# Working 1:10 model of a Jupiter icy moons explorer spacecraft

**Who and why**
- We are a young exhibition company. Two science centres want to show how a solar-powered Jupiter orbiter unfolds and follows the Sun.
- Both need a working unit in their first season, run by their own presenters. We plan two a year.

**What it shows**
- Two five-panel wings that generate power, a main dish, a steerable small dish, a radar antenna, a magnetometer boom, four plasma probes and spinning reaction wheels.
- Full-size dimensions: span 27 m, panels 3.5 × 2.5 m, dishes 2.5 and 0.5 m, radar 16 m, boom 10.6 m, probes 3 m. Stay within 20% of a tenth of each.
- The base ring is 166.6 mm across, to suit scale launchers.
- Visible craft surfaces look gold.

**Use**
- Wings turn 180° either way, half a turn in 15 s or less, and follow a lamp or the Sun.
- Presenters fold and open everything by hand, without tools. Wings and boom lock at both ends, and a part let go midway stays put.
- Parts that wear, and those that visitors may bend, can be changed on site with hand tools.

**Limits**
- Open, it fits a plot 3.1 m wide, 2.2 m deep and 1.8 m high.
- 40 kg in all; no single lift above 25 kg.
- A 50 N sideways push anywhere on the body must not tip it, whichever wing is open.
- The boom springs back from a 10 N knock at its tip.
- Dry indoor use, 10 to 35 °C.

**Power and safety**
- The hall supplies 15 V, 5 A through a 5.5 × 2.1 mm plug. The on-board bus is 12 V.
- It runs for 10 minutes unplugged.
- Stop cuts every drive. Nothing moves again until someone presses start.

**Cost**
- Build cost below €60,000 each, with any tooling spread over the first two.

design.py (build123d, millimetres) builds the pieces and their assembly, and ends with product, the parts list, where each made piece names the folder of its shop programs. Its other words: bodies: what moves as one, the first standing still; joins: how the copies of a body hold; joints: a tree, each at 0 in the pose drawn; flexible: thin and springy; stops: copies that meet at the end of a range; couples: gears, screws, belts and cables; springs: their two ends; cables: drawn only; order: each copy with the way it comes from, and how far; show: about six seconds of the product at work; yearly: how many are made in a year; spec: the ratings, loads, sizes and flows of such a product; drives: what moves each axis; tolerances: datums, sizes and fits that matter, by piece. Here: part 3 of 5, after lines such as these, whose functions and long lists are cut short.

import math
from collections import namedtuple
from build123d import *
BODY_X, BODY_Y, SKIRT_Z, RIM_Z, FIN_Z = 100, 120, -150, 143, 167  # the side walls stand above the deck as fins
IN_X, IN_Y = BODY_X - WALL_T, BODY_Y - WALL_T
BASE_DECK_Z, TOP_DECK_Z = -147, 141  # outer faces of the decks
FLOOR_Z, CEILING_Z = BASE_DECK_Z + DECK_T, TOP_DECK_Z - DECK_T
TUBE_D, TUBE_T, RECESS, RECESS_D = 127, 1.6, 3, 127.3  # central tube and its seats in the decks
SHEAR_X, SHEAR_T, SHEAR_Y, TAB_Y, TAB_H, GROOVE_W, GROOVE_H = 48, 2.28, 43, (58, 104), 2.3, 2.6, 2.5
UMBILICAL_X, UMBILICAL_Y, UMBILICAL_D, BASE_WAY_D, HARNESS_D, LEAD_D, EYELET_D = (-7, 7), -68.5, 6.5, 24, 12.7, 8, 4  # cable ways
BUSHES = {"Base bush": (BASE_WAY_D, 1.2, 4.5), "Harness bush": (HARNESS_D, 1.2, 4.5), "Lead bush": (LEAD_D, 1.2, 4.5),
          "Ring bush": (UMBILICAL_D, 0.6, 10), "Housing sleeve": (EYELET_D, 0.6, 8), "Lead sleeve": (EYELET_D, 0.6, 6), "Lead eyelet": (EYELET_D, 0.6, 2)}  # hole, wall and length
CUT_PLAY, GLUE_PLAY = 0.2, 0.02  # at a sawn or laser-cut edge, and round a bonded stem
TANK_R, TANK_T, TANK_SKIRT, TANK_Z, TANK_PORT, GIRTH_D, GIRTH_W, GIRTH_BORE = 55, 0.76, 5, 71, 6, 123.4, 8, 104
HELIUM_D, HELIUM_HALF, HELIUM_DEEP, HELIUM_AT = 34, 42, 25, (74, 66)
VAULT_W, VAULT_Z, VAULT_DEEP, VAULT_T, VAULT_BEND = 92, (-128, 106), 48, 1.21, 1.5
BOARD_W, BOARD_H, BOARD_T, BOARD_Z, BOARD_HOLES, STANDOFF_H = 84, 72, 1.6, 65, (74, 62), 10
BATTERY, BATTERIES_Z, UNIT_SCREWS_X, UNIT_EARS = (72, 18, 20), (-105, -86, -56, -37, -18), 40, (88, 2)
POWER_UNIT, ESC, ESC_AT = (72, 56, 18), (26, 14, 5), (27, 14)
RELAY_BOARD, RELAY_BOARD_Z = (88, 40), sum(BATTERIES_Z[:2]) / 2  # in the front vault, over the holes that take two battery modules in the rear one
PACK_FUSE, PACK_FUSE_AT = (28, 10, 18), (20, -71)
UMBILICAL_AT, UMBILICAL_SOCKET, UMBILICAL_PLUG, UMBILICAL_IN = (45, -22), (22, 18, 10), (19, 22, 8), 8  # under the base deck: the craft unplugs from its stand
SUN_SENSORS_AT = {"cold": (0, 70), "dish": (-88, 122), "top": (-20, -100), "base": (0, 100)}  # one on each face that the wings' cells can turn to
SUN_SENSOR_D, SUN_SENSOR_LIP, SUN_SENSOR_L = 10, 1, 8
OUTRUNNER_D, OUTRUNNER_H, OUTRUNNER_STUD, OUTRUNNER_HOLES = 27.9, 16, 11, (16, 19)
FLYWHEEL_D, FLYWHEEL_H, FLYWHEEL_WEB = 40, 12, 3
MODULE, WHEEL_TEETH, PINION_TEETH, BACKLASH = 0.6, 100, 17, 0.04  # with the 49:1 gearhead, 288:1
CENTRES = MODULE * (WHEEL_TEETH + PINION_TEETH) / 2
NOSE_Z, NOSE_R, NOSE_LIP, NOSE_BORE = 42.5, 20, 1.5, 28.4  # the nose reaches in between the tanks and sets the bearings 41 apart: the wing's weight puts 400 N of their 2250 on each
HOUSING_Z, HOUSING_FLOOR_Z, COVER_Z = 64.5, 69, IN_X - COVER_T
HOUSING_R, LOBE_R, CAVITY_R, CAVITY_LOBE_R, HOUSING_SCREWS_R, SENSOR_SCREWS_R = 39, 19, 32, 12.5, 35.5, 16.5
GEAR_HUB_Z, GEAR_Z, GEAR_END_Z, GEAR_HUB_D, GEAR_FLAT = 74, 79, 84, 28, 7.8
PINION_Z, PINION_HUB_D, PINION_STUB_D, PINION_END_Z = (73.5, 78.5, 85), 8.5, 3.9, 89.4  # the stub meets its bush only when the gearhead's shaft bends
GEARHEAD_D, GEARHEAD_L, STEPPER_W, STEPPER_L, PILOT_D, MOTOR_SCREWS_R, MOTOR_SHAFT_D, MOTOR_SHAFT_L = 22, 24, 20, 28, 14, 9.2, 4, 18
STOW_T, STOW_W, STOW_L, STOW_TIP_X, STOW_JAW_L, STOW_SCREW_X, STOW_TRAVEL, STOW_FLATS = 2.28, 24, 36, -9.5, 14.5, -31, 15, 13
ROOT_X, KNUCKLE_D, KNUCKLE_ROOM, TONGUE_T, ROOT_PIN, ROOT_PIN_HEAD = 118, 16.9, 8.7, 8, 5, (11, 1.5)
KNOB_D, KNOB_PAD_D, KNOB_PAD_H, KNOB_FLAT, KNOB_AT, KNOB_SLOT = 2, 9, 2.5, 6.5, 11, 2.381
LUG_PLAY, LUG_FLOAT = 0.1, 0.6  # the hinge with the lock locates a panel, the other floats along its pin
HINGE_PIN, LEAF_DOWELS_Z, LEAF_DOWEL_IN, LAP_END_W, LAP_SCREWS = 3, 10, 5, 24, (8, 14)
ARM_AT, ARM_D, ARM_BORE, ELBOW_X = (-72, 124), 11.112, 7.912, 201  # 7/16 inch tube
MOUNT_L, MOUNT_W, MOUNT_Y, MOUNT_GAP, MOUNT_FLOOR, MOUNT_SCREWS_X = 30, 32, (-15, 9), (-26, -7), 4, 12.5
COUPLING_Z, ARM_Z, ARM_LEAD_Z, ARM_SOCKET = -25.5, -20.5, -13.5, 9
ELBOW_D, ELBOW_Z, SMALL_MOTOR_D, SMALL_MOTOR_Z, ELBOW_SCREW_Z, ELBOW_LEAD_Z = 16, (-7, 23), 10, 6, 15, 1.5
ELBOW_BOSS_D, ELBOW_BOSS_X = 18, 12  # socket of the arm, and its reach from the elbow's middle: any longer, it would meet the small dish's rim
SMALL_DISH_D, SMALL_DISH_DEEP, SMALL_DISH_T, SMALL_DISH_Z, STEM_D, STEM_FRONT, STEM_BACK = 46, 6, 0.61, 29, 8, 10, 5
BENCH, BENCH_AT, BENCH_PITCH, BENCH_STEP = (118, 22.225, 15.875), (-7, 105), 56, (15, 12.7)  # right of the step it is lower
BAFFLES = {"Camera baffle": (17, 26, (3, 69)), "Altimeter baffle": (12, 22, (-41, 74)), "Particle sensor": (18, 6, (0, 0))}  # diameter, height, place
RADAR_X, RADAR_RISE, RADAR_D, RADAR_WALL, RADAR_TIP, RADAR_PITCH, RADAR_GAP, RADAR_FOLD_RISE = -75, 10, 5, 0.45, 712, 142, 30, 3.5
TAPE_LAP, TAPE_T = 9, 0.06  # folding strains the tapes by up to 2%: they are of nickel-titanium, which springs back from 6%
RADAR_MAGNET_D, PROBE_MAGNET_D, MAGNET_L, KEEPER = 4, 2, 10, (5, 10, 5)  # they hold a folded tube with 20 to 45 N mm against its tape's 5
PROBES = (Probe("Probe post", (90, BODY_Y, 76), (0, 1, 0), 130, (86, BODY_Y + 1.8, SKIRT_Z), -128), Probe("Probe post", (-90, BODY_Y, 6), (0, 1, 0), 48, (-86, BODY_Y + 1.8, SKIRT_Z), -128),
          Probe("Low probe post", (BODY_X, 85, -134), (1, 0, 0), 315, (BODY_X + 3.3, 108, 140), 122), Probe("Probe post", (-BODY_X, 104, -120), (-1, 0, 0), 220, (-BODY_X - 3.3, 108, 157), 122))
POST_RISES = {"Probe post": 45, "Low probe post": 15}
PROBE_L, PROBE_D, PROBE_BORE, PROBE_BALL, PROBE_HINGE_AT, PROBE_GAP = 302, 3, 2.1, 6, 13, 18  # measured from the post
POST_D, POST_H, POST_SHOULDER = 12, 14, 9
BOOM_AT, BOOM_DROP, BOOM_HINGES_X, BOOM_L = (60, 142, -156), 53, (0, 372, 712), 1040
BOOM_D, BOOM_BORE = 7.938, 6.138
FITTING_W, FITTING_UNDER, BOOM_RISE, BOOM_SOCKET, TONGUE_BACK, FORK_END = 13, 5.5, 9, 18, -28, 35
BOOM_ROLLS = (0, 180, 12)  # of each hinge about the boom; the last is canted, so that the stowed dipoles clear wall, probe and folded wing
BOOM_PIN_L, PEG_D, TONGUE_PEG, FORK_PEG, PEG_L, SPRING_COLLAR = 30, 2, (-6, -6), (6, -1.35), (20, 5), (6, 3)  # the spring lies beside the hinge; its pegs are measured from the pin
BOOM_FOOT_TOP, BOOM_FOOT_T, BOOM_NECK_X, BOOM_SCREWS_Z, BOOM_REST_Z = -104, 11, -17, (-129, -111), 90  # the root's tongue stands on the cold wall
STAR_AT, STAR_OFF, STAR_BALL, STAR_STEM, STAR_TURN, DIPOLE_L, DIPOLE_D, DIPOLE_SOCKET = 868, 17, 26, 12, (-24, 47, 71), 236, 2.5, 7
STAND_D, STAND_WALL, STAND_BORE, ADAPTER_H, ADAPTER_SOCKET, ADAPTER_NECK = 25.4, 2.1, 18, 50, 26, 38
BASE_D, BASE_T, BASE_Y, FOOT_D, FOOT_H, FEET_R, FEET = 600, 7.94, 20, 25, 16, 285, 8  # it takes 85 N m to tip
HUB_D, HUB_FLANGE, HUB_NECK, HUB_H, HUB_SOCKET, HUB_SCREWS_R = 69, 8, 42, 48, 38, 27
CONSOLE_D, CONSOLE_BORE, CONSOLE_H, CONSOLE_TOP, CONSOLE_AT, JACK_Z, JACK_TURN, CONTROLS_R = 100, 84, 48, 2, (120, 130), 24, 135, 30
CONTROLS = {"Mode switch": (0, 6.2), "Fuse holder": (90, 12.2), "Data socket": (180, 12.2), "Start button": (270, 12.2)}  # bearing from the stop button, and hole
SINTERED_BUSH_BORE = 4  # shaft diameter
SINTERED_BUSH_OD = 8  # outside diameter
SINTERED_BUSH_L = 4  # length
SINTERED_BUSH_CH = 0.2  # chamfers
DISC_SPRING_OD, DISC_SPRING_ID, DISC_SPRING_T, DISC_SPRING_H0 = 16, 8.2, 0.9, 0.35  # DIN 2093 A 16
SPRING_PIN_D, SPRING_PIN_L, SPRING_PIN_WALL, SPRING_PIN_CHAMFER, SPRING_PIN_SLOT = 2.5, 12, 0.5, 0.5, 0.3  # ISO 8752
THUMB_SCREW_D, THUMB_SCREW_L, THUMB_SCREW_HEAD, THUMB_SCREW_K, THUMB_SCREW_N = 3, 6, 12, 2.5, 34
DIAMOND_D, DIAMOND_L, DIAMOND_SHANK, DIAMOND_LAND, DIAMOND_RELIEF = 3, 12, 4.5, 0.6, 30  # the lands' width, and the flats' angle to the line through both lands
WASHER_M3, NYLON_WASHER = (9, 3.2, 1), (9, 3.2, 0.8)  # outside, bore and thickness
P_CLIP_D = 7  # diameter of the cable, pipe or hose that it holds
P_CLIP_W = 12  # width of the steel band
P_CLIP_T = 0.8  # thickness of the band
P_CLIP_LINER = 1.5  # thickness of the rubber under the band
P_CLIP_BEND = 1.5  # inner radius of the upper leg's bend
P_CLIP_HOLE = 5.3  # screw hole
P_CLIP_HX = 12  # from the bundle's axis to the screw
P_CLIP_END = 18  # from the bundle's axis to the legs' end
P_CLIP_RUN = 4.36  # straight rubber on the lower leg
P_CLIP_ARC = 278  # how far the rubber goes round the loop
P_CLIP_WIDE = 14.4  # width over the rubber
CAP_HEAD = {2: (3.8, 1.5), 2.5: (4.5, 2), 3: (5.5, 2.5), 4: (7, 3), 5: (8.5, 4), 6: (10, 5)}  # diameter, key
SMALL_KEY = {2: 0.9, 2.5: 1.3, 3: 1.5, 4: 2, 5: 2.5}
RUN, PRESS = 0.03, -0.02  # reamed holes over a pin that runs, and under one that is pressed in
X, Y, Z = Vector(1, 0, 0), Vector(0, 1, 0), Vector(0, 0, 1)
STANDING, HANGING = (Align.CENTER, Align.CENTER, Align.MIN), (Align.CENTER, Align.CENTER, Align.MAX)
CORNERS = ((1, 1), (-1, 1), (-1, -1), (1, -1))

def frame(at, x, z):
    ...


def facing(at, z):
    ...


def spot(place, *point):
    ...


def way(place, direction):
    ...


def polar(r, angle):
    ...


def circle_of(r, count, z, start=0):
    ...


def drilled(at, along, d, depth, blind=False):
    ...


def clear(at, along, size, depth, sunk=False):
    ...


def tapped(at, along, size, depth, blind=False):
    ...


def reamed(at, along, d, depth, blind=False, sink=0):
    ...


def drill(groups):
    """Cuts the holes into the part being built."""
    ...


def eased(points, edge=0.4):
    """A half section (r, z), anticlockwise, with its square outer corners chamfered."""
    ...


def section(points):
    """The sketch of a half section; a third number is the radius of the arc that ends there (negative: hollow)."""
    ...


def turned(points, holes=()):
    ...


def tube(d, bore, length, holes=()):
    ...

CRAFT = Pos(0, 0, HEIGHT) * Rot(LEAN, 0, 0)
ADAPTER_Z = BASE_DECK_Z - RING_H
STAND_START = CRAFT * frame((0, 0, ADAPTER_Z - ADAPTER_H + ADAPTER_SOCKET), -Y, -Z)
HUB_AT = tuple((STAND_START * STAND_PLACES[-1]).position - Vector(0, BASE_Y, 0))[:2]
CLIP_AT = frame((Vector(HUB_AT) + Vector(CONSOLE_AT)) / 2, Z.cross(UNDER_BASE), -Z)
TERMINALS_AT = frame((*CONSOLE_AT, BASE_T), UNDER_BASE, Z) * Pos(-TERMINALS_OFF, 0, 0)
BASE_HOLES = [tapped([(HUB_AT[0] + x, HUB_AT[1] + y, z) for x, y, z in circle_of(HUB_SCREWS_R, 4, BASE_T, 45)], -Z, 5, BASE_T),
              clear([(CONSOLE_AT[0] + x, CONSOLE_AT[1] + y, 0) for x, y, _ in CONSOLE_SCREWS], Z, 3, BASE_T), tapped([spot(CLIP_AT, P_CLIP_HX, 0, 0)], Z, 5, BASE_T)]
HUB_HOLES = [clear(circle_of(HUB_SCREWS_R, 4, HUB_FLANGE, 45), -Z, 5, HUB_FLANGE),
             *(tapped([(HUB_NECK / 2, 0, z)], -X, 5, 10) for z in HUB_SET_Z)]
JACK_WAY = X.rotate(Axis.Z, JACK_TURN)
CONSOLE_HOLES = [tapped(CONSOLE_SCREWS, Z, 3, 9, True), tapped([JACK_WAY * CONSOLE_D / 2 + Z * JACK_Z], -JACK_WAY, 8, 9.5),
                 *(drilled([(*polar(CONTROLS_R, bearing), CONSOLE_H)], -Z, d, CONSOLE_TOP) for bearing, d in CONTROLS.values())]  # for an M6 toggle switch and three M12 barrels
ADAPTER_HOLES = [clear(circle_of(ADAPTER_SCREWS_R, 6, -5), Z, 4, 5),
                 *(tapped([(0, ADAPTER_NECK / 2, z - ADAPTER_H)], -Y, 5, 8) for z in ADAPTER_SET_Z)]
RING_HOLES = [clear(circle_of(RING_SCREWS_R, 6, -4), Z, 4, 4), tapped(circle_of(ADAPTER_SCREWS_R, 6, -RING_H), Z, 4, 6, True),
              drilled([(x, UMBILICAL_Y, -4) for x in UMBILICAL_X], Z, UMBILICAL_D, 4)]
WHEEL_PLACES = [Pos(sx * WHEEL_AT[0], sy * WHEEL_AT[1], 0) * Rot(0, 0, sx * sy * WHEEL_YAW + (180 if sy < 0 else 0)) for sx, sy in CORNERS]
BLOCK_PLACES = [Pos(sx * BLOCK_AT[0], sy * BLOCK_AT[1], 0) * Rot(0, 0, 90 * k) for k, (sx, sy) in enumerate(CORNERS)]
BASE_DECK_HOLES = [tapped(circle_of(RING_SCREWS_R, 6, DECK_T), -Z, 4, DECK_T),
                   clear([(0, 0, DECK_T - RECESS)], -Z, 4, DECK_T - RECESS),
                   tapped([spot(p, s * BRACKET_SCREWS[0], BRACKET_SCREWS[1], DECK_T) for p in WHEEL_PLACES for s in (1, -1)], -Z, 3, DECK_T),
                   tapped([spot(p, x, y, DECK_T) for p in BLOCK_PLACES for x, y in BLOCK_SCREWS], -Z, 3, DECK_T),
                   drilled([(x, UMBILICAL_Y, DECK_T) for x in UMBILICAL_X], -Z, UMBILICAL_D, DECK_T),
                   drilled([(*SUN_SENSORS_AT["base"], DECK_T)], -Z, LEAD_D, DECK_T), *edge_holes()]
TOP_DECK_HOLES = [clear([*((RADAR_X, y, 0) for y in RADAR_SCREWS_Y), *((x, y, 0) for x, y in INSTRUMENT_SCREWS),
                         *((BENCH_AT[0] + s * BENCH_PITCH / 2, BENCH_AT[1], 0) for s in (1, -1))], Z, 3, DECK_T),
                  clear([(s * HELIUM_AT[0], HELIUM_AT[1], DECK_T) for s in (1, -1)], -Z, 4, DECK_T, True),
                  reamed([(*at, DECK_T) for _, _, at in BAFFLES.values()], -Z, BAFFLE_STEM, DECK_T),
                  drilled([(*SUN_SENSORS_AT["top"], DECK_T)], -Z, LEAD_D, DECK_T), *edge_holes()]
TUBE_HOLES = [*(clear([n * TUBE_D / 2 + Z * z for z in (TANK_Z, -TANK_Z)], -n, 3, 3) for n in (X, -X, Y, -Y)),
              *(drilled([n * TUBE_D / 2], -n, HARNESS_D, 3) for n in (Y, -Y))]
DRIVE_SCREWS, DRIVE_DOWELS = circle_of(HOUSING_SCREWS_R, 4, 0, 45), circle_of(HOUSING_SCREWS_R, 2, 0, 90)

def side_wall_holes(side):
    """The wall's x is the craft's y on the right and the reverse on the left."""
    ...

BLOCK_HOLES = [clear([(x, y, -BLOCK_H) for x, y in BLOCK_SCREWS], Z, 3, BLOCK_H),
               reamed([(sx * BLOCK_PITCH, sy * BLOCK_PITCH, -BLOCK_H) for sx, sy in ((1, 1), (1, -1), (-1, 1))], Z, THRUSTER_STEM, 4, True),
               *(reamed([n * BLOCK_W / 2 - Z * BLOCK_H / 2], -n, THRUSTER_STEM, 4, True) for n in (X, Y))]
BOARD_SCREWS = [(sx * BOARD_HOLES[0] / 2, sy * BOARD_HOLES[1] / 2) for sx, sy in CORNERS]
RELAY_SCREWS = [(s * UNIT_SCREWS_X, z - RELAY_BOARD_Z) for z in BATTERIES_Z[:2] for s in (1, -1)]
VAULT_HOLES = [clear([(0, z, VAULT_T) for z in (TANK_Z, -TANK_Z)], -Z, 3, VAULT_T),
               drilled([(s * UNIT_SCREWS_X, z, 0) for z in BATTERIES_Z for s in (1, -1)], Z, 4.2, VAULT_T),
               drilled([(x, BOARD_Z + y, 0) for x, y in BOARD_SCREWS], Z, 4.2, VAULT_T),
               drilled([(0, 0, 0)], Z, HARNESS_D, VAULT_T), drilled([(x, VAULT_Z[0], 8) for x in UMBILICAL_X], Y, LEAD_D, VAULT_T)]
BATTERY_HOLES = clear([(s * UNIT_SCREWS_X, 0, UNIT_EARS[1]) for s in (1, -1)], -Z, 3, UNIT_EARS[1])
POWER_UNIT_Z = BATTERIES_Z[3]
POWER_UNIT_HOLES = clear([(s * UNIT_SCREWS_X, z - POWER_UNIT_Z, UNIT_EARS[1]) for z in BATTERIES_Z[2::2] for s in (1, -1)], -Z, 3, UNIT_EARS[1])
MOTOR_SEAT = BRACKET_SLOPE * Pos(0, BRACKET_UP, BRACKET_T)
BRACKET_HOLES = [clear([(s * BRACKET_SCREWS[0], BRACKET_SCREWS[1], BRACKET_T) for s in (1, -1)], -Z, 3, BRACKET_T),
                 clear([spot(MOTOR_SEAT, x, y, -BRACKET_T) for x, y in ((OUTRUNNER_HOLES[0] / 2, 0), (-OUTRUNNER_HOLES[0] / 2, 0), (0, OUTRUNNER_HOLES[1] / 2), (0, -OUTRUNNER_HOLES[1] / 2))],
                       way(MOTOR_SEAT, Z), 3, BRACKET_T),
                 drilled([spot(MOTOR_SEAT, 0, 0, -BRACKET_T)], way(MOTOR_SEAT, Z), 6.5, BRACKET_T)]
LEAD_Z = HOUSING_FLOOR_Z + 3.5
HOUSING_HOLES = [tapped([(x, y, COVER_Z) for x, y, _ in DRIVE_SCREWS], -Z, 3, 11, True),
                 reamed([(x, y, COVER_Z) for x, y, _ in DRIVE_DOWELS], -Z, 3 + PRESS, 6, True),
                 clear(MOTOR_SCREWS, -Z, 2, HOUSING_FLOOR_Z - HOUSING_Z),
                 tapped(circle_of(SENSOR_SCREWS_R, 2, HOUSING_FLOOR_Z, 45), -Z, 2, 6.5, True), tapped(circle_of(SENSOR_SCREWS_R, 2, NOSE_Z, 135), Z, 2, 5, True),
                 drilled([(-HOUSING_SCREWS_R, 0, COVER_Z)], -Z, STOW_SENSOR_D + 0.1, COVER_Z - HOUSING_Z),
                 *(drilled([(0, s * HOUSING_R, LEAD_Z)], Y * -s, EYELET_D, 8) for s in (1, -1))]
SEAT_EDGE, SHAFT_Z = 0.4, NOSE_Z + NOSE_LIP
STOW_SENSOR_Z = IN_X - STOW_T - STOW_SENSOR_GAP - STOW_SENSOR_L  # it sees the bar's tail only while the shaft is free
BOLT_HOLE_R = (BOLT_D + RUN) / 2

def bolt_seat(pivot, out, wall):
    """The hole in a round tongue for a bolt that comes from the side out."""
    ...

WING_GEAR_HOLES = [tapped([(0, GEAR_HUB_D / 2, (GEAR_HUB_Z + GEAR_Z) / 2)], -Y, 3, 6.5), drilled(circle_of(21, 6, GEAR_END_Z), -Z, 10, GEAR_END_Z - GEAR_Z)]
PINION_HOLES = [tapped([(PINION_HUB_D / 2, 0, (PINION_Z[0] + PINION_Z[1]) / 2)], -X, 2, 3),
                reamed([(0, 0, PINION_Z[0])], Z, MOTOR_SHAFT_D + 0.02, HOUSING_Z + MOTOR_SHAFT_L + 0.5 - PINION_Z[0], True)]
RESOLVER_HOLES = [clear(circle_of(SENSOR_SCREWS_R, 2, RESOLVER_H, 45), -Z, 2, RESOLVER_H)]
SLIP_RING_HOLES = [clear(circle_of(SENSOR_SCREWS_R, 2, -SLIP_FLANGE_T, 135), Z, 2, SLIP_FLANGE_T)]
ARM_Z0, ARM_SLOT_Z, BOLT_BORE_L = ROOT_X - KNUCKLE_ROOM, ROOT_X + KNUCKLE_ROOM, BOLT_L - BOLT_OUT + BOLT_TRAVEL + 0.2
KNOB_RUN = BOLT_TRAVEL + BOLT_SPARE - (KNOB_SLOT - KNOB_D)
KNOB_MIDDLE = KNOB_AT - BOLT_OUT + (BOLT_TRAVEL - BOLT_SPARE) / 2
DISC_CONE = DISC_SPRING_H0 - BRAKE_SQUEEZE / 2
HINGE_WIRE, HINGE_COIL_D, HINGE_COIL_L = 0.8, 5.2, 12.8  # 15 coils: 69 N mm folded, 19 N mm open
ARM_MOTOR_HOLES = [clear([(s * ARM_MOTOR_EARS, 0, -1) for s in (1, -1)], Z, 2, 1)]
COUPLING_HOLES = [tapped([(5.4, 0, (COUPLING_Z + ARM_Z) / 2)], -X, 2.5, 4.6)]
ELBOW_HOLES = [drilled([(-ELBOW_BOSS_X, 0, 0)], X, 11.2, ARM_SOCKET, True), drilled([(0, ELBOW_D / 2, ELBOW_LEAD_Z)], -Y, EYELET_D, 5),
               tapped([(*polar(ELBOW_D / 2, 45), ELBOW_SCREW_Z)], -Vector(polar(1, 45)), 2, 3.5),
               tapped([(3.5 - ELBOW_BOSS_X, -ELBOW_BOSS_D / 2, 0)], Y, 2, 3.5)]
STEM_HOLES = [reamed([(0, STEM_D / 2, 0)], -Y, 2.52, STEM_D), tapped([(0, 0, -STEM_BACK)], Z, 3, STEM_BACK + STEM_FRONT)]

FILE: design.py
def make_tape_hinge(d, gap, laps):
    """A thin sleeve along x, slotted so that two curved tapes remain."""
    with BuildPart() as sleeve:
        with BuildSketch(Plane.YZ.offset(-gap / 2 - laps[0])):
            Circle(d / 2 + 0.03 + TAPE_T)
            Circle(d / 2 + 0.03, mode=Mode.SUBTRACT)
        extrude(amount=gap + sum(laps))
        with BuildSketch():
            SlotOverall(gap, 0.5 * d)
        extrude(amount=d, both=True, mode=Mode.SUBTRACT)
    return sleeve.part


PROBE_WAYS = {post: Vector(*polar(1, rise)).rotate(Axis.X, 90) for post, rise in POST_RISES.items()}
POST_MOUTH = Vector(POST_D / 2 - 2.5, 0, (POST_SHOULDER + POST_H) / 2)
POST_SOCKET = 4
POST_HOLES = {post: [tapped([(0, 0, 0)], Z, 3, 4, True), drilled([POST_MOUTH + out * 2], -out, PROBE_D + 0.3, POST_SOCKET + 2, True)] for post, out in PROBE_WAYS.items()}
PROBE_TUBE_L = PROBE_L - PROBE_HINGE_AT - PROBE_GAP / 2 - PROBE_BALL
PROBE_TIP = [(0, -5), (PROBE_BORE / 2 - 0.03, -5), (PROBE_BORE / 2 - 0.03, 0), (1.8, 0), (PROBE_BALL / 2, 2.4, PROBE_BALL / 2), (0, 2.4 + PROBE_BALL / 2, PROBE_BALL / 2)]


def post_section(post):
    """Its cone lies square to the socket, so that the drill starts true."""
    taper = (POST_H - POST_SHOULDER) / 2 * math.tan(math.radians(POST_RISES[post]))
    foot, tip = POST_MOUTH.X + taper, POST_MOUTH.X - taper
    blend = POST_D / 2 - foot
    return [(0, 0), (POST_D / 2, 0), *[(POST_D / 2, POST_SHOULDER - blend)] * (blend > 0.1), (foot, POST_SHOULDER), (tip, POST_H), (0, POST_H)]


def make_probe_post(post):
    return turned(post_section(post), POST_HOLES[post])


def make_probe_tube():
    return tube(PROBE_D, PROBE_BORE, PROBE_TUBE_L)


def make_probe_tip():
    return turned(PROBE_TIP)


# ---------------------------------------------------------------- Magnetometer boom

BOOM_WAY = Vector(0, *polar(1, -BOOM_DROP))
BOOM_ROOT = frame(BOOM_AT, BOOM_WAY, X)
BOOM_SOCKET_D, BOOM_SLEEVE_D = 7.97, 8.1  # a tube slides into its reamed socket and is pinned; what it carries is bonded on
BOOM_PIVOT, BOOM_EYE_R, BOOM_STOWED = Vector(0, BOOM_RISE, 0), BOOM_RISE - FITTING_UNDER, 90 + BOOM_DROP
BOOM_PEGS = [BOOM_PIVOT + Vector(*peg, -FITTING_W / 2) for peg in (TONGUE_PEG, FORK_PEG)]


def socket_holes(mouth, inward):
    """A tube's socket at that x of a fitting, and the hole of the spring pin across its middle."""
    return [reamed([(mouth, 0, 0)], inward, BOOM_SOCKET_D, BOOM_SOCKET, True, BOOM_D + 0.8),
            drilled([X * mouth + inward * BOOM_SOCKET / 2 + Z * FITTING_W / 2], -Z, SPRING_PIN_D, FITTING_W)]


FORK_SOCKET, TONGUE_SOCKET = socket_holes(FORK_END, -X), socket_holes(TONGUE_BACK, X)
BOOM_FORK_HOLES = [reamed([(0, BOOM_RISE, FITTING_W / 2)], -Z, HINGE_PIN + PRESS, FITTING_W), reamed([(KNUCKLE_ROOM, BOOM_RISE, 0)], X, 2 * BOLT_HOLE_R, BOLT_BORE_L, True),
                   *FORK_SOCKET, reamed(BOOM_PEGS[1:], Z, PEG_D + PRESS, (FITTING_W - TONGUE_T) / 2)]
BOOM_SPRING_Z, BOOM_SPRING_TIPS = -(FITTING_W + HINGE_COIL_L) / 2 - 0.3, ((-8.3, -6.6, -6), (8, 0, 6))
COLLAR = eased([((HINGE_PIN + PRESS) / 2, 0), (SPRING_COLLAR[0] / 2, 0), (SPRING_COLLAR[0] / 2, SPRING_COLLAR[1]), ((HINGE_PIN + PRESS) / 2, SPRING_COLLAR[1])], 0.3)


def on_boom(y, z):
    """A point at that y and z of the craft, in the frame of the boom's root."""
    return tuple(spot(BOOM_ROOT.inverse(), BOOM_AT[0], y, z))[:2]


BOOM_HEEL_X = (BODY_Y - spot(BOOM_ROOT, 0, -FITTING_UNDER).Y) / BOOM_WAY.Y
BOOM_FOOT = [(BOOM_NECK_X, FITTING_UNDER), on_boom(BODY_Y + BOOM_FOOT_T, BOOM_FOOT_TOP), on_boom(BODY_Y, BOOM_FOOT_TOP), (BOOM_HEEL_X, -FITTING_UNDER)]
BOOM_FOOT_HOLES = [tapped([(*on_boom(BODY_Y, z), 0) for z in BOOM_SCREWS_Z], way(BOOM_ROOT.inverse(), Y), 3, 8, True)]


def boom_tongue_holes(root):
    """The bolt has a seat at each end of the hinge's span."""
    out = X.rotate(Axis.Z, BOOM_STOWED if root else 180)
    return [reamed([(0, BOOM_RISE, TONGUE_T / 2)], -Z, HINGE_PIN + RUN, TONGUE_T), bolt_seat(BOOM_PIVOT, X, Y), bolt_seat(BOOM_PIVOT, out, out.cross(Z)),
            *(BOOM_FOOT_HOLES if root else TONGUE_SOCKET), reamed(BOOM_PEGS[:1], Z, PEG_D + PRESS, 6, True)]


def boom_tongue_back(root):
    """Behind its stop an elbow's tongue has the socket, and the root's a foot that lies on the cold wall."""
    return BOOM_FOOT if root else [(TONGUE_BACK, FITTING_UNDER), (TONGUE_BACK, -FITTING_UNDER)]


def make_boom_tongue(root):
    """The bolt rides on its round nose, so the spring has only the bolt's drag to overcome."""
    with BuildPart() as tongue:
        with BuildSketch():
            Polygon((-BOOM_EYE_R, -FITTING_UNDER), (-BOOM_EYE_R, FITTING_UNDER), *boom_tongue_back(root), align=None)
        extrude(amount=FITTING_W / 2, both=True)
        with BuildSketch():
            with Locations(BOOM_PIVOT):
                Circle(KNUCKLE_D / 2)
                Rectangle(KNUCKLE_D, BOOM_RISE + FITTING_UNDER, align=(Align.CENTER, Align.MAX))
        extrude(amount=TONGUE_T / 2, both=True)
        drill(boom_tongue_holes(root))
    return tongue.part


def boom_fork_sketch():
    with BuildSketch() as fork:
        with Locations((-BOOM_EYE_R, -FITTING_UNDER)):
            Rectangle(FORK_END + BOOM_EYE_R, FITTING_UNDER + BOOM_RISE + BOOM_EYE_R, align=Align.MIN)
        fillet(fork.vertices().group_by(Axis.X)[0].sort_by(Axis.Y)[-1], BOOM_EYE_R)
    return fork.sketch


def make_boom_fork():
    with BuildPart() as fork:
        extrude(boom_fork_sketch(), FITTING_W / 2, both=True)
        with Locations((KNUCKLE_ROOM - 10, 0, 0)):
            Box(20, 40, TONGUE_T + LUG_PLAY, mode=Mode.SUBTRACT)
        with BuildSketch():
            with Locations((KNUCKLE_ROOM + KNOB_MIDDLE, BOOM_RISE)):
                SlotCenterToCenter(KNOB_RUN, KNOB_SLOT)
        extrude(amount=10, mode=Mode.SUBTRACT)
        drill(BOOM_FORK_HOLES)
    return fork.part


def make_spring_collar():
    return turned(COLLAR)


BOOM_TUBE_X = FORK_END - BOOM_SOCKET
BOOM_ENDS = [*(x + TONGUE_BACK + BOOM_SOCKET for x in BOOM_HINGES_X[1:]), BOOM_L]
BOOM_TUBES = {f"{part} boom tube": end - x - BOOM_TUBE_X for part, x, end in zip(("Inner", "Middle", "Outer"), BOOM_HINGES_X, BOOM_ENDS)}


def boom_tube_holes(name):
    """A spring pin crosses each end that sits in a fitting, along that hinge's pin."""
    k = list(BOOM_TUBES).index(name)
    ends = zip((BOOM_SOCKET / 2, BOOM_TUBES[name] - BOOM_SOCKET / 2), (X.rotate(Axis.Z, roll - BOOM_ROLLS[k]) for roll in BOOM_ROLLS[k:]))
    return [drilled([Z * z + n * BOOM_D / 2], -n, SPRING_PIN_D, BOOM_D) for z, n in ends]


def make_boom_tube(name):
    return tube(BOOM_D, BOOM_BORE, BOOM_TUBES[name], boom_tube_holes(name))


REST_H = spot(BOOM_ROOT, *BOOM_PIVOT).Y + BOOM_RISE - BOOM_D / 2 - BODY_Y
REST = eased([(0, 0), (6, 0), (6, 4), (4.5, 12), (4.5, REST_H), (0, REST_H)])
REST_HOLES = [tapped([(0, 0, 0)], Z, 3, 8, True)]


def make_boom_rest():
    """The folded boom lies on it."""
    return turned(REST, REST_HOLES)


STAR_NECK = -math.sqrt(STAR_BALL ** 2 - STAR_STEM ** 2) / 2
STAR = [(0, -STAR_OFF - 5.5), (STAR_STEM / 2 - 0.4, -STAR_OFF - 5.5), (STAR_STEM / 2, -STAR_OFF - 5.1), (STAR_STEM / 2, STAR_NECK), (STAR_BALL / 2, 0, STAR_BALL / 2), (0, STAR_BALL / 2, STAR_BALL / 2)]
DIPOLE_WAYS = [way(Rot(*STAR_TURN), n) * s for n in (X, Y, Z) for s in (1, -1)]
STAR_HOLES = [drilled([(STAR_STEM / 2, 0, -STAR_OFF)], -X, BOOM_SLEEVE_D, STAR_STEM), *(drilled([n * STAR_BALL / 2], -n, DIPOLE_D + 0.05, DIPOLE_SOCKET, True) for n in DIPOLE_WAYS)]
DIPOLE_ROD_L = (DIPOLE_L - STAR_BALL) / 2 + DIPOLE_SOCKET


def make_dipole_hub():
    return turned(STAR, STAR_HOLES)


def make_dipole_rod():
    return tube(DIPOLE_D, 0, DIPOLE_ROD_L)


# ---------------------------------------------------------------- Standard parts

def make_cap_screw(d, length):
    head, key = CAP_HEAD[d]
    with BuildPart() as screw:
        Cylinder(head / 2, d, align=STANDING)
        Cylinder(d / 2, length, align=HANGING)
        with BuildSketch(Plane.XY.offset(d)):
            RegularPolygon(key / 2, 6, major_radius=False)
        extrude(amount=-0.55 * d, mode=Mode.SUBTRACT)
    return screw.part


def make_sunk_screw(d, length):
    with BuildPart() as screw:
        Cone(d / 2, 1.12 * d, 0.62 * d, align=HANGING)
        Cylinder(d / 2, length, align=HANGING)
        with BuildSketch():
            RegularPolygon((d + 1) / 4, 6, major_radius=False)
        extrude(amount=-0.44 * d, mode=Mode.SUBTRACT)
    return screw.part


def make_set_screw(d, length):
    with BuildPart() as screw:
        Cylinder(d / 2, length, align=HANGING)
        chamfer(screw.edges().group_by(Axis.Z)[0], 0.12 * d)
        with BuildSketch():
            RegularPolygon(SMALL_KEY[d] / 2, 6, major_radius=False)
        extrude(amount=-0.4 * min(length, d), mode=Mode.SUBTRACT)
    return screw.part


def make_dowel(d, length):
    return turned(eased([(0, 0), (d / 2, 0), (d / 2, length), (0, length)], 0.1 * d))


def make_diamond_pin():
    """A round shank, which ends below the leaf's face, and a head that is relieved down to two lands on x."""
    reach = DIAMOND_D / 2 + DIAMOND_LAND / 2 / math.tan(math.radians(DIAMOND_RELIEF))
    across = reach * math.tan(math.radians(DIAMOND_RELIEF))
    with BuildPart() as pin:
        add(make_dowel(DIAMOND_D, DIAMOND_L))
        with BuildSketch(Plane.XY.offset(DIAMOND_SHANK)):
            Circle(DIAMOND_D)
            Polygon((reach, 0), (0, across), (-reach, 0), (0, -across), align=None, mode=Mode.SUBTRACT)
        extrude(amount=DIAMOND_L, mode=Mode.SUBTRACT)
    return pin.part

def make_spring_pin():
    with BuildPart() as pin:
        Cylinder(SPRING_PIN_D / 2, SPRING_PIN_L)
        chamfer(pin.edges().filter_by(GeomType.CIRCLE), SPRING_PIN_CHAMFER, 0.5 * SPRING_PIN_WALL)
        Cylinder(SPRING_PIN_D / 2 - SPRING_PIN_WALL, SPRING_PIN_L, mode=Mode.SUBTRACT)
        with Locations((0, -SPRING_PIN_D / 2, 0)):
            Box(SPRING_PIN_SLOT, SPRING_PIN_D, SPRING_PIN_L, mode=Mode.SUBTRACT)
    return pin.part


def make_disc_spring():
    """Drawn as the brake squeezes it, its outer edge on z = 0."""
    return turned([(DISC_SPRING_OD / 2, 0), (DISC_SPRING_OD / 2, DISC_SPRING_T), (DISC_SPRING_ID / 2, DISC_SPRING_T + DISC_CONE), (DISC_SPRING_ID / 2, DISC_CONE)])


def make_thumb_screw():
    with BuildPart() as screw:
        Cylinder(THUMB_SCREW_HEAD / 2, THUMB_SCREW_K, align=STANDING)
        chamfer(screw.edges().filter_by(GeomType.CIRCLE), 0.3)
        with Locations((0, 0, THUMB_SCREW_K / 2)), PolarLocations(THUMB_SCREW_HEAD / 2, THUMB_SCREW_N):
            Box(0.6, 0.6, THUMB_SCREW_K, rotation=(0, 0, 45), mode=Mode.SUBTRACT)  # straight knurl
        Cylinder(THUMB_SCREW_D / 2, THUMB_SCREW_L, align=HANGING)
    return screw.part


def make_lock_nut():
    with BuildPart() as nut:
        with BuildSketch():
            RegularPolygon(4, 6, major_radius=False)
            Circle(2.5, mode=Mode.SUBTRACT)
        extrude(amount=4.7)
        with BuildSketch(Plane.XY.offset(4.7)):
            Circle(3.7)
            Circle(2.5, mode=Mode.SUBTRACT)
        extrude(amount=1.5)
    return nut.part


def make_clinch_nut():
    return turned([(1.5, -0.9), (2.1, -0.9), (2.1, 0), (3.15, 0), (3.15, 1.5), (1.5, 1.5)])


def make_foot():
    with BuildPart() as foot:
        Cone(0.42 * FOOT_D, FOOT_D / 2, FOOT_H, align=HANGING)
    return foot.part


def make_cable_bush(hole, wall, length):
    r = hole / 2 - GLUE_PLAY
    return turned(eased([(r - wall, -length), (r, -length), (r, 0), (r + 1.2, 0), (r + 1.2, 1), (r - wall, 1)], 0.2))


def make_sintered_bush_bush():
    with BuildPart() as bush:
        Cylinder(SINTERED_BUSH_OD / 2, SINTERED_BUSH_L, align=(Align.CENTER, Align.CENTER, Align.MIN))
        Cylinder(SINTERED_BUSH_BORE / 2, 3 * SINTERED_BUSH_L, mode=Mode.SUBTRACT)
        chamfer(bush.edges().filter_by(GeomType.CIRCLE), SINTERED_BUSH_CH)
    return bush.part


def make_p_clip_band():
    r, b = P_CLIP_D / 2 + P_CLIP_LINER + P_CLIP_T / 2, P_CLIP_BEND + P_CLIP_T / 2  # to the middle of the band: the loop, the upper leg's bend
    zl, zu = r + P_CLIP_T / 2, 1.5 * P_CLIP_T + 0.2
    fall = math.asin((zl - zu - b) / (r + b))
    xb = (r + b) * math.cos(fall)
    deg = math.degrees(fall)
    with BuildPart() as band:
        with BuildLine(Plane.XZ) as path:
            Line((P_CLIP_END, P_CLIP_T / 2), (0, P_CLIP_T / 2))
            CenterArc((0, zl), r, -90, -270 - deg)
            CenterArc((xb, zu + b), b, 180 - deg, 90 + deg)
            Line((xb, zu), (P_CLIP_END, zu))
        with BuildSketch(Plane(origin=(P_CLIP_END, 0, P_CLIP_T / 2), x_dir=(0, 1, 0), z_dir=(-1, 0, 0))):
            Rectangle(P_CLIP_W, P_CLIP_T)
        sweep(path=path.line)
        with Locations((P_CLIP_HX, 0)):
            Cylinder(P_CLIP_HOLE / 2, 10, mode=Mode.SUBTRACT)
        fillet(band.edges().filter_by(Axis.Z).group_by(Axis.X)[-1], 0.4 * P_CLIP_W)  # the legs' rounded ends
    return band.part


def make_p_clip_liner():
    r = P_CLIP_D / 2 + P_CLIP_LINER  # the band's inside
    zl = r + P_CLIP_T
    with BuildPart() as liner:
        with BuildSketch(Plane.YZ) as channel:  # a channel that grips the band's edges
            with Locations((0, (P_CLIP_T + P_CLIP_LINER - 0.8) / 2)):
                Rectangle(P_CLIP_WIDE, P_CLIP_T + P_CLIP_LINER + 0.8)
            with Locations((0, P_CLIP_T / 2)):
                Rectangle(P_CLIP_W + 0.1, P_CLIP_T + 0.1, mode=Mode.SUBTRACT)
            with Locations((0, -0.5)):
                Rectangle(P_CLIP_W - 4, 1.2, mode=Mode.SUBTRACT)
        extrude(amount=P_CLIP_RUN)
        revolve(channel.sketch, axis=Axis((0, 0, zl), (0, 1, 0)), revolution_arc=P_CLIP_ARC)
        split(bisect_by=Plane.XY)  # the screw presses the lips flat on the face below
    return liner.part


def make_jack():
    return turned([(0, -13), (3.25, -13), (3.25, -8), (4, -8), (4, 0), (5, 0), (5, 2), (2.8, 2), (2.8, -7), (1, -7), (1, 0), (0, 0)])


def make_stop_button():
    return turned([(0, -28), (7.9, -28), (8, -9.5), (8, 0), (10, 0), (10, 5), (6.5, 5), (6.5, 13), (15, 13), (15, 20), (8, 27, 7), (0, 27)])


def make_stop_nut():
    return tube(20, 16, 4)


def make_mode_switch():
    """Track, Off and Park; drawn at Off and in one piece."""
    with BuildPart() as switch:
        Box(13.2, 12.2, 9.7, align=HANGING)
        revolve(section([(0, 0), (3, 0), (3, 9), (1.1, 9), (1.5, 18), (0, 19.5, 1.5)]), Axis.Z)
    return switch.part


def make_data_socket():
    return turned([(0, -6.5), (6, -6.5), (6, -2), (7.5, -2), (7.5, 0), (6, 0), (6, 9.5), (4.8, 9.5), (4.8, 1), (0, 1)])


def make_start_button():
    """Drawn in one piece, its two tabs as one pin."""
    return turned([(0, -23), (2.75, -23), (2.75, -18), (5, -18), (5, -12), (6, -12), (6, 0), (7, 0), (7, 0.7), (6.2, 1.5), (4.5, 1.5), (4.5, 1.8), (0, 1.8)])


def make_fuse_holder():
    """Its cap unscrews from above with the fuse; drawn in one piece."""
    return turned([(0, -30), (1.5, -30), (1.5, -25), (5, -25), (5, -10), (6, -10), (6, 0), (7.5, 0), (7.5, 2.5), (5.5, 2.5), (5.5, 8.5), (5, 9), (0, 9)])


def make_panel_nut(thread, flats, height=2):
    with BuildPart() as nut:
        with BuildSketch():
            RegularPolygon(flats / 2, 6, major_radius=False)
            Circle(thread / 2, mode=Mode.SUBTRACT)
        extrude(amount=height)
    return nut.part


def make_umbilical_socket():
    with BuildPart() as socket:
        Box(*UMBILICAL_SOCKET, align=(Align.CENTER, Align.MIN, Align.MAX))
        with Locations((0, UMBILICAL_SOCKET[1] - UMBILICAL_IN, -UMBILICAL_SOCKET[2] / 2)):
            Box(*UMBILICAL_PLUG, align=(Align.CENTER, Align.MIN, Align.CENTER), mode=Mode.SUBTRACT)
    return socket.part


def make_umbilical_plug():
    with BuildPart() as plug_body:
        Box(*UMBILICAL_PLUG, align=(Align.CENTER, Align.MIN, Align.CENTER))
    return plug_body.part


def make_sun_sensor():
    """Under its dome a photodiode gives the cosine of the light's angle."""
    stem, r = LEAD_D / 2 - GLUE_PLAY, SUN_SENSOR_D / 2
    return turned([(0, -SUN_SENSOR_L), (stem, -SUN_SENSOR_L), (stem, 0), (r, 0), (r, SUN_SENSOR_LIP), (3, SUN_SENSOR_LIP), (0, SUN_SENSOR_LIP + 1, 5)])


def make_magnet(d):
    return turned(eased([(0, 0), (d / 2, 0), (d / 2, MAGNET_L), (0, MAGNET_L)], 0.15))


def make_keeper():
    with BuildPart() as keeper:
        Box(*KEEPER, align=STANDING)
    return keeper.part


# ---------------------------------------------------------------- Where each copy stands, what it moves with, and the order of assembly

PLACES, BODIES, JOINS, JOINTS, STOPS, SPRINGS, COUPLES, DRIVES, CABLES = {}, {"craft": []}, [], [], [], [], [], [], []


def put(piece, place, body="craft"):
    PLACES.setdefault(piece, []).append(place)
    BODIES.setdefault(body, []).append(copy := f"{piece}-{len(PLACES[piece])}")
    return copy


def join(how, base, *copies):
    JOINS.extend([copy, base, how] for copy in copies)


def first(*copies):
    return {"put": list(copies)}


def bring(copies, place, direction, travel, **more):
    return {"put": [copies] if isinstance(copies, str) else copies, "from": way(place, direction), "travel": travel, **more}


def steer(copy, place, *moves):
    """A step of several straight moves, counted from the copy's place outward."""
    return {"put": [copy], "path": [way(place, move) for move in moves]}


def group(name, steps, place, direction, travel, **more):
    return [{"group": name, "steps": steps}, bring(f"@{name}", place, direction, travel, **more)]


def screws(piece, place, holes, body="craft", at=None, lift=0):
    """Screws in those holes of the piece at place, and the step that drives them. Each gets a drop of medium threadlocker."""
    copies = [put(piece, place * facing(Vector(p) - holes.along * lift, -holes.along), body) for p in at or holes.at]
    return bring(copies, place, -holes.along, float(piece.rpartition("x")[2]) + 4)


def set_screws(piece, place, holes, tip_depth, body="craft"):
    return screws(piece, place, holes, body, lift=float(piece.rpartition("x")[2]) - tip_depth)


def joint(name, kind, on, place, at, axis, span, **more):
    JOINTS.append({"name": name, "type": kind, "on": on, "moves": name, "at": spot(place, *at), "axis": way(place, axis), **({"range": span} if span else {}), **more})


def stop(name, at, a, b):
    STOPS.append({"joint": name, "at": at, "between": [a, b]})


def spring(copy, place, a, a_at, b, b_at):
    SPRINGS.append({"copy": copy, "from": [a, spot(place, *a_at)], "to": [b, spot(place, *b_at)]})


def fit_bush(piece, holder, place, mouth, out, body="craft"):
    """A rubber bush, bonded into the mouth of a cable way."""
    join("glue", holder, bush := put(piece, place * facing(mouth, out), body))
    return bring(bush, place, out, BUSHES[piece][2] + 3)


SUN_SENSOR_PLACES = {face: CRAFT * facing((a, level, b) if out.Y else (a, b, level), out) for (face, (a, b)), (level, out) in
                     zip(SUN_SENSORS_AT.items(), ((BODY_Y, Y), (-BODY_Y, -Y), (TOP_DECK_Z, Z), (BASE_DECK_Z, -Z)))}


def fit_sun_sensor(face, holder):
    join("glue", holder, sensor := put("Sun sensor", SUN_SENSOR_PLACES[face]))
    return bring(sensor, SUN_SENSOR_PLACES[face], Z, 12)


def fit_stand():
    base = Pos(0, BASE_Y, FOOT_H)
    hub, console = base * Pos(*HUB_AT, BASE_T), base * Pos(*CONSOLE_AT, BASE_T)
    floor, feet = put("Base plate", base), [put("Foot", base * Pos(p)) for p in circle_of(FEET_R, FEET, 0, 180 / FEET)]
    join("glue", floor, *feet, strip := put("Terminal strip", base * TERMINALS_AT))
    desk = [first(put("Console", console)), bring(put("Stop button", console * Pos(0, 0, CONSOLE_H)), console, Z, 35),
            bring(put("Stop button nut", console * Pos(0, 0, CONSOLE_H - CONSOLE_TOP - 4)), console, -Z, 50),
            bring(put("Supply socket", console * facing(CONSOLE_HOLES[1].at[0], JACK_WAY)), console, JACK_WAY, 18)]
    for piece, holes in zip(CONTROLS, CONSOLE_HOLES[2:]):
        top = console * Pos(holes.at[0])
        if piece in ("Mode switch", "Data socket"):
            desk += [bring(put(piece, top * Pos(0, 0, -CONSOLE_TOP)), console, -Z, 70), bring(put(f"{piece} nut", top), console, Z, 22)]
        else:
            desk += [bring(put(piece, top), console, Z, 35), bring(put(f"{piece} nut", top * facing((0, 0, -CONSOLE_TOP), -Z)), console, -Z, 50)]
    adapter = CRAFT * Pos(0, 0, ADAPTER_Z)
    clip = [put(f"P-clip {part}", base * CLIP_AT) for part in ("band", "liner")]
    return [first(floor), bring(feet, base, -Z, 10), *(fit_bush("Base bush", floor, base, (*at, 0), -Z) for at in (HUB_AT, CONSOLE_AT)),
            bring(clip, base, -Z, 10), screws("Cap screw M5x8", base, BASE_HOLES[2], lift=2 * P_CLIP_T + 0.2),
            bring(strip, base, Z, 10), *group("console", desk, base, Z, 20), screws("Cap screw M3x16", base, BASE_HOLES[1]),
            bring(put("Stand hub", hub), hub, Z, 20), screws("Cap screw M5x16", hub, HUB_HOLES[0]),
            bring(put("Stand tube", STAND_START), hub, Z, 50), screws("Set screw M5x10", hub, HUB_HOLES[1]), set_screws("Set screw M5x8", hub, HUB_HOLES[2], (HUB_NECK - STAND_D) / 2),
            bring(put("Adapter", adapter), adapter, Z, 40), screws("Set screw M5x8", adapter, ADAPTER_HOLES[1]), set_screws("Set screw M5x6", adapter, ADAPTER_HOLES[2], (ADAPTER_NECK - STAND_D) / 2)]


SOCKET_AT = CRAFT * Pos(*UMBILICAL_AT, BASE_DECK_Z)
PLUG_AT = SOCKET_AT * Pos(0, UMBILICAL_SOCKET[1] - UMBILICAL_IN, -UMBILICAL_SOCKET[2] / 2)


def fit_base_deck():
    deck_at = CRAFT * Pos(0, 0, BASE_DECK_Z)
    steps = [first(floor := put("Base deck", deck_at)), fit_sun_sensor("base", floor), bring(put("Main engine", deck_at), CRAFT, -Z, 10),
             screws("Cap screw M4x10", deck_at, BASE_DECK_HOLES[1]), bring(ring := put("Launch ring", deck_at), CRAFT, -Z, 40), screws("Cap screw M4x10", deck_at, RING_HOLES[0]),
             *(fit_bush("Ring bush", ring, deck_at, at, -Z) for at in RING_HOLES[2].at), bring(socket := put("Umbilical socket", SOCKET_AT), CRAFT, -Z, 30)]
    join("glue", floor, socket)
    for k, place in enumerate(deck_at * p for p in BLOCK_PLACES):
        block, cluster = put("Thruster block", place), []
        for holes in BLOCK_HOLES[1:]:
            nozzles = [put("Thruster", place * facing(p, -holes.along)) for p in holes.at]
            join("glue", block, *nozzles)
            cluster.append(bring(nozzles, place, -holes.along, 8))
        steps += [*group(f"thrusters {k + 1}", [first(block), *cluster], CRAFT, -Z, 30), screws("Cap screw M3x16", place, BLOCK_HOLES[0])]
    for k, place in enumerate(CRAFT * Pos(0, 0, FLOOR_Z) * p for p in WHEEL_PLACES):
        name, seat = f"reaction wheel {k + 1}", place * MOTOR_SEAT
        motor = [put("Wheel stator", seat), put("Wheel rotor", seat, name)]
        unit = [first(put("Wheel bracket", place)), bring(motor, seat, Z, 10), screws("Cap screw M3x5", place, BRACKET_HOLES[1]),
                bring(put("Flywheel", seat * Pos(0, 0, OUTRUNNER_H), name), seat, Z, 25), bring(put("Lock nut M5", seat * Pos(0, 0, OUTRUNNER_H + FLYWHEEL_WEB), name), seat, Z, 14)]
        steps += [*group(name, unit, CRAFT, Z, 20), screws("Cap screw M3x6", place, BRACKET_HOLES[0])]
        joint(name, "hinge", "craft", seat, (0, 0, 0), Z, None)
        DRIVES.append({"joint": name, "by": motor, "rated": 0.02, "peak": 0.04, "speed": 3850 * 6})  # it spins, but can't turn a craft that is bolted to its stand
    return steps


def fit_core():
    core = put("Central tube", CRAFT)
    steps = [first(core)]
    for side, name in ((1, "upper tank"), (-1, "lower tank")):
        place = CRAFT * Pos(0, 0, side * TANK_Z)
        ring, domes = put("Girth ring", place), [put("Tank dome", place * facing(n * GIRTH_W / 2, n)) for n in (Z, -Z)]
        join("glue", ring, *domes)
        steps += group(name, [first(ring), bring(domes[0], CRAFT, Z, 10), bring(domes[1], CRAFT, -Z, 10)], CRAFT, Z * side, 145)
    steps += [screws("Cap screw M3x6", CRAFT, holes) for holes in TUBE_HOLES[:2]]
    walls = [put("Shear wall", CRAFT * frame((sx * SHEAR_X - sy * SHEAR_T / 2, 0, 0), Y * sy, X * sy)) for sx, sy in CORNERS]
    join("glue", "Base deck-1", core, *walls)
    join("glue", "Top deck-1", core, *walls)
    return [*group("core", steps, CRAFT, Z, 70), bring(walls, CRAFT, Z, 300)]


def vault_place(side):
    return CRAFT * frame((0, side * TUBE_D / 2, 0), X * -side, Y * side)


def fit_vault(side):
    place, name = vault_place(side), "rear vault" if side > 0 else "front vault"
    inside = place * Pos(0, 0, VAULT_T)
    boards = [("Drive board", BOARD_Z, BOARD_SCREWS), *[("Relay board", RELAY_BOARD_Z, RELAY_SCREWS)] * (side < 0)]
    vault, posts = put("Vault", place), [put("Standoff", place * Pos(x, z + y)) for _, z, corners in boards for x, y in corners]
    bonded = [put("Wheel controller", inside * Pos(s * ESC_AT[0], ESC_AT[1], 0)) for s in (1, -1)]
    piece, holes, heights = ("Battery module", BATTERY_HOLES, BATTERIES_Z) if side > 0 else ("Power unit", POWER_UNIT_HOLES, [POWER_UNIT_Z])
    seats = [inside * Pos(0, z, 0) for z in heights]
    nuts = [put("Clinch nut", place * facing((x, z + y, 0), -Z)) for z in heights for x, y, _ in holes.at]
    bonded += [put("Pack fuse", inside * Pos(PACK_FUSE_AT))] if side > 0 else []
    join("press", vault, *posts, *nuts)
    join("glue", vault, *bonded)
    steps = [first(vault), bring(posts + nuts, place, -Z, 14), bring(bonded, place, Z, 50)]
    steps += [fit_bush("Lead bush", vault, place, Vector(at) + Y * VAULT_T, Y) for at in VAULT_HOLES[4].at if side < 0]
    steps = [*group(name, steps, place, Z, 70), screws("Cap screw M3x8", place, VAULT_HOLES[0]), fit_bush("Harness bush", vault, inside, (0, 0, 0), Z),
             bring([put(piece, seat) for seat in seats], place, Z, 50), *(screws("Cap screw M3x5", seat, holes) for seat in seats)]
    for board, z, corners in boards:
        seat = place * Pos(0, z, STANDOFF_H)
        steps += [bring(put(board, seat), place, Z, 60), screws("Cap screw M3x6", seat, clear([(x, y, BOARD_T) for x, y in corners], -Z, 3, BOARD_T))]
    return steps


def fit_top_deck():
    deck_at, top = CRAFT * Pos(0, 0, CEILING_Z), CRAFT * Pos(0, 0, TOP_DECK_Z)
    steps = [first(roof := put("Top deck", deck_at)), fit_sun_sensor("top", roof)]
    for side, name in ((1, "right helium tank"), (-1, "left helium tank")):
        halves = [put("Helium tank half", deck_at * facing((side * HELIUM_AT[0], HELIUM_AT[1], -HELIUM_HALF), n)) for n in (Z, -Z)]
        join("weld", *halves)  # girth seam
        steps += group(name, [first(halves[0]), bring(halves[1], CRAFT, -Z, 10)], CRAFT, -Z, 10)
    baffles = [put(name, top * Pos(*at, 0)) for name, (_, _, at) in BAFFLES.items()]
    join("glue", roof, *baffles)
    others = [put("Instrument block", top), put("Optical bench", top * Pos(*BENCH_AT, 0)), put("Radar bracket", top * Pos(RADAR_X, 0, 0))]
    steps += [screws("Sunk screw M4x12", deck_at, TOP_DECK_HOLES[1]), bring(baffles + others, CRAFT, Z, 20), screws("Cap screw M3x12", deck_at, TOP_DECK_HOLES[0])]
    return group("top deck", steps, CRAFT, Z, 100)


def wing_place(side):
    return CRAFT * frame((0, 0, 0), X * side, Y)


def drive_place(side):
    return wing_place(side) * frame((0, 0, 0), Z, X)


def fit_drive(side, hand):
    place, axis, rotor = drive_place(side), f"{hand} wing", f"{hand} wing motor"
    housing, cover, shaft = put("Drive housing", place), put("Drive cover", place), put("Drive shaft", place, axis)
    bearings = [[put(f"{name} outer ring", place * Pos(0, 0, z)), put(f"{name} inner ring", place * Pos(0, 0, z), axis)] for name, z in (("Nose bearing", SHAFT_Z), ("Bearing", COVER_Z))]
    join("press", shaft, *(inner for _, inner in bearings))  # each by a sleeve on its inner ring, the housing's from behind
    motor_at, floor, back = place * Pos(CENTRES, 0, HOUSING_Z), place * Pos(0, 0, HOUSING_FLOOR_Z), place * Pos(0, 0, NOSE_Z)
    motor, pinion_at = [put("Wing motor", motor_at), put("Wing motor shaft", motor_at, rotor)], place * Pos(CENTRES, 0, 0)
    pinion, wheel = put("Pinion", pinion_at, rotor), put("Wing gear", place, axis)
    resolver, slip_ring = [put("Resolver stator", floor), put("Resolver rotor", floor, axis)], [put("Slip ring case", back), put("Slip ring rotor", back, axis)]
    dowels = [put("Dowel 3x12", place * Pos(x, y, COVER_Z - 6)) for x, y, _ in DRIVE_DOWELS]
    join("press", housing, *dowels)
    join("press", cover, bush := put("Pinion bush", place * Pos(CENTRES, 0, COVER_Z)))
    join("glue", shaft, resolver[1])
    join("glue", housing, sensor := put("Stow sensor", place * Pos(-HOUSING_SCREWS_R, 0, STOW_SENSOR_Z)))
    joint(axis, "hinge", "craft", place, (0, 0, IN_X), Z, [-180, 180])
    joint(rotor, "hinge", "craft", motor_at, (0, 0, 0), Z, None)
    COUPLES.append({"follows": rotor, "drive": axis, "ratio": -WHEEL_TEETH / PINION_TEETH, "between": [pinion, wheel]})
    DRIVES.append({"joint": axis, "by": motor, "rated": 2, "peak": 3, "speed": 15})  # 0.016 N m x 288 at 65% gives 3 N m
    geared = [first(*motor), bring(pinion, place, Z, 15), set_screws("Set screw M2x3", pinion_at, PINION_HOLES[0], (PINION_HUB_D - MOTOR_SHAFT_D) / 2 + 0.5, rotor)]
    spindle = [first(shaft), bring(bearings[1], place, Z, 45), bring(wheel, place, -Z, 45), set_screws("Set screw M3x6", place, WING_GEAR_HOLES[0], GEAR_HUB_D / 2 - GEAR_FLAT, axis)]
    coupling = fit_bush("Lead bush", shaft, place, (0, 0, SHAFT_Z), -Z, axis)
    join("press", *coupling["put"], slip_ring[1])
    return [first(housing), bring(bearings[0], place, Z, 45), bring(dowels, place, Z, 10), *group(f"{hand} motor", geared, place, -Z, 30),
            screws("Cap screw M2x8", place, HOUSING_HOLES[2]), bring(resolver, place, Z, 25), screws("Cap screw M2x10", floor, RESOLVER_HOLES[0]),
            *group(f"{hand} shaft", spindle, place, Z, 45), *group(f"{hand} cover", [first(cover), bring(bush, place, -Z, 10)], place, Z, 45), bring(sensor, place, -Z, 35),
            coupling, bring(slip_ring, place, -Z, 15), screws("Cap screw M2x6", back, SLIP_RING_HOLES[0]), fit_bush("Housing sleeve", housing, place, (0, -side * HOUSING_R, LEAD_Z), Y * -side)]


def fit_stow_lock(side, name, wall):
    """The step that lays the bar in its groove, and those that clamp it through the wall. The folded wing covers its screw."""
    place = drive_place(side)
    bar, washer = put("Stow bar", place * Pos(0, 0, IN_X - STOW_T), name), put("Nylon washer", place * Pos(STOW_SCREW_X, 0, BODY_X), name)
    screw = put("Thumb screw", place * Pos(STOW_SCREW_X, 0, BODY_X + NYLON_WASHER[2]), name)
    joint(name, "slide", "craft", place, (STOW_SCREW_X, 0, IN_X), X, [0, STOW_TRAVEL], holds_by=[washer, wall])
    stop(name, 0, screw, wall)
    stop(name, STOW_TRAVEL, screw, wall)
    return bring(bar, place, Z, 8), [bring(washer, place, Z, 8), bring(screw, place, Z, 10)]


MOUNT = CRAFT * frame((IN_X, *ARM_AT), Y, X)
ELBOW_AT = CRAFT * Pos(ELBOW_X, *ARM_AT)


def fit_small_dish():
    """Its steps on the right wall, which lies on the bench while the leads are threaded through the arm."""
    azimuth, elevation, motor_at = "small dish azimuth", "small dish elevation", MOUNT * Pos(0, 0, -MOUNT_L)
    motor = [put("Arm motor", motor_at), put("Arm motor shaft", motor_at * Rot(0, 0, 90), azimuth)]
    coupling, arm, elbow = put("Arm coupling", MOUNT * Rot(0, 0, 90), azimuth), put("Dish arm", MOUNT * Pos(0, 0, ARM_Z), azimuth), put("Dish elbow", ELBOW_AT, azimuth)
    small = [put("Elbow motor", ELBOW_AT, azimuth), put("Elbow motor shaft", ELBOW_AT * Pos(0, 0, ELBOW_Z[1]) * Rot(0, 0, 90), elevation)]
    stem_at = ELBOW_AT * frame((0, 0, SMALL_DISH_Z), X, -Y)
    dish_at = stem_at * Pos(0, 0, STEM_FRONT + SMALL_DISH_T)
    join("glue", arm, coupling)
    joint(azimuth, "hinge", "craft", MOUNT, (0, 0, 0), Z, [-90, 90])
    joint(elevation, "hinge", azimuth, ELBOW_AT, (0, 0, SMALL_DISH_Z), Z, [-60, 120])
    encoders, mount_block = [], put("Arm mount", MOUNT)
    for name, seat, holder, shaft, bodies in (("Azimuth", MOUNT * facing((0, 0, MOUNT_GAP[1]), -Z), mount_block, arm, ("craft", azimuth)),
                                              ("Elevation", ELBOW_AT * Pos(0, 0, ELBOW_Z[1]), elbow, small[1], (azimuth, elevation))):
        encoders.append([put(f"{name} encoder", seat, bodies[0]), put(f"{name} encoder ring", seat * Pos(0, 0, 0.3), bodies[1])])
        join("glue", holder, encoders[-1][0])
        join("glue", shaft, encoders[-1][1])
    DRIVES.extend([{"joint": azimuth, "by": motor, "rated": 0.1, "peak": 0.2, "speed": 60}, {"joint": elevation, "by": small, "rated": 0.02, "peak": 0.03, "speed": 60}])
    head = [first(elbow), fit_bush("Lead sleeve", elbow, ELBOW_AT, ELBOW_HOLES[1].at[0], Y, azimuth), bring(small, CRAFT, Z, 22),
            set_screws("Set screw M2x3", ELBOW_AT, ELBOW_HOLES[2], (ELBOW_D - SMALL_MOTOR_D) / 2, azimuth), bring(encoders[1], CRAFT, Z, 14),
            bring(put("Dish stem", stem_at, elevation), CRAFT, Z, 15), set_screws("Set screw M3x4", stem_at, STEM_HOLES[1], STEM_BACK - 0.75, elevation),
            bring(put("Small dish", dish_at, elevation), dish_at, Z, 10), screws("Cap screw M3x6", dish_at, clear([(0, 0, 0)], -Z, 3, 0), elevation)]
    mount = [first(mount_block), bring(encoders[0], MOUNT, Y, 25), bring(motor, MOUNT, -Z, 16), screws("Cap screw M2x5", motor_at, ARM_MOTOR_HOLES[0]),
             *group("dish arm", [first(arm), bring(coupling, MOUNT, -Z, 8)], MOUNT, Z, 35), set_screws("Set screw M2.5x4", MOUNT * Rot(0, 0, 90), COUPLING_HOLES[0], 4.4, azimuth),
             fit_bush("Lead eyelet", arm, MOUNT, (0, ARM_D / 2, ARM_LEAD_Z), Y, azimuth)]
    return [*group("arm drive", mount, MOUNT, -Z, 110), screws("Sunk screw M3x10", CRAFT * frame((IN_X, 0, 0), Y, X), side_wall_holes(1)[4]), *group("small dish", head, MOUNT, Z, 15),
            set_screws("Set screw M2x3", ELBOW_AT, ELBOW_HOLES[3], (ELBOW_BOSS_D - ARM_D) / 2, azimuth)]


def probe_place(probe):
    return frame(probe.at, Z.cross(Vector(probe.normal)), probe.normal) * Rot(0, 0, probe.bearing)

def probe_fold(probe):
    """In the craft's axes: the probe's hinge, its direction open and stowed, and how far along it its magnet sits."""
    along = way(probe_place(probe), PROBE_WAYS[probe.post])
    hinge = spot(probe_place(probe), *POST_MOUTH) + along * PROBE_HINGE_AT
    stowed = (Vector(probe.rest) - hinge).normalized()
    return hinge, along, stowed, (probe.keeper_z - hinge.Z) / stowed.Z


PROBES_STOWED = {f"probe {k + 1}": round(along.get_angle(stowed), 1) for k, (_, along, stowed, _) in enumerate(map(probe_fold, PROBES))}
POSTS = {p: put(p.post, CRAFT * probe_place(p)) for p in PROBES}
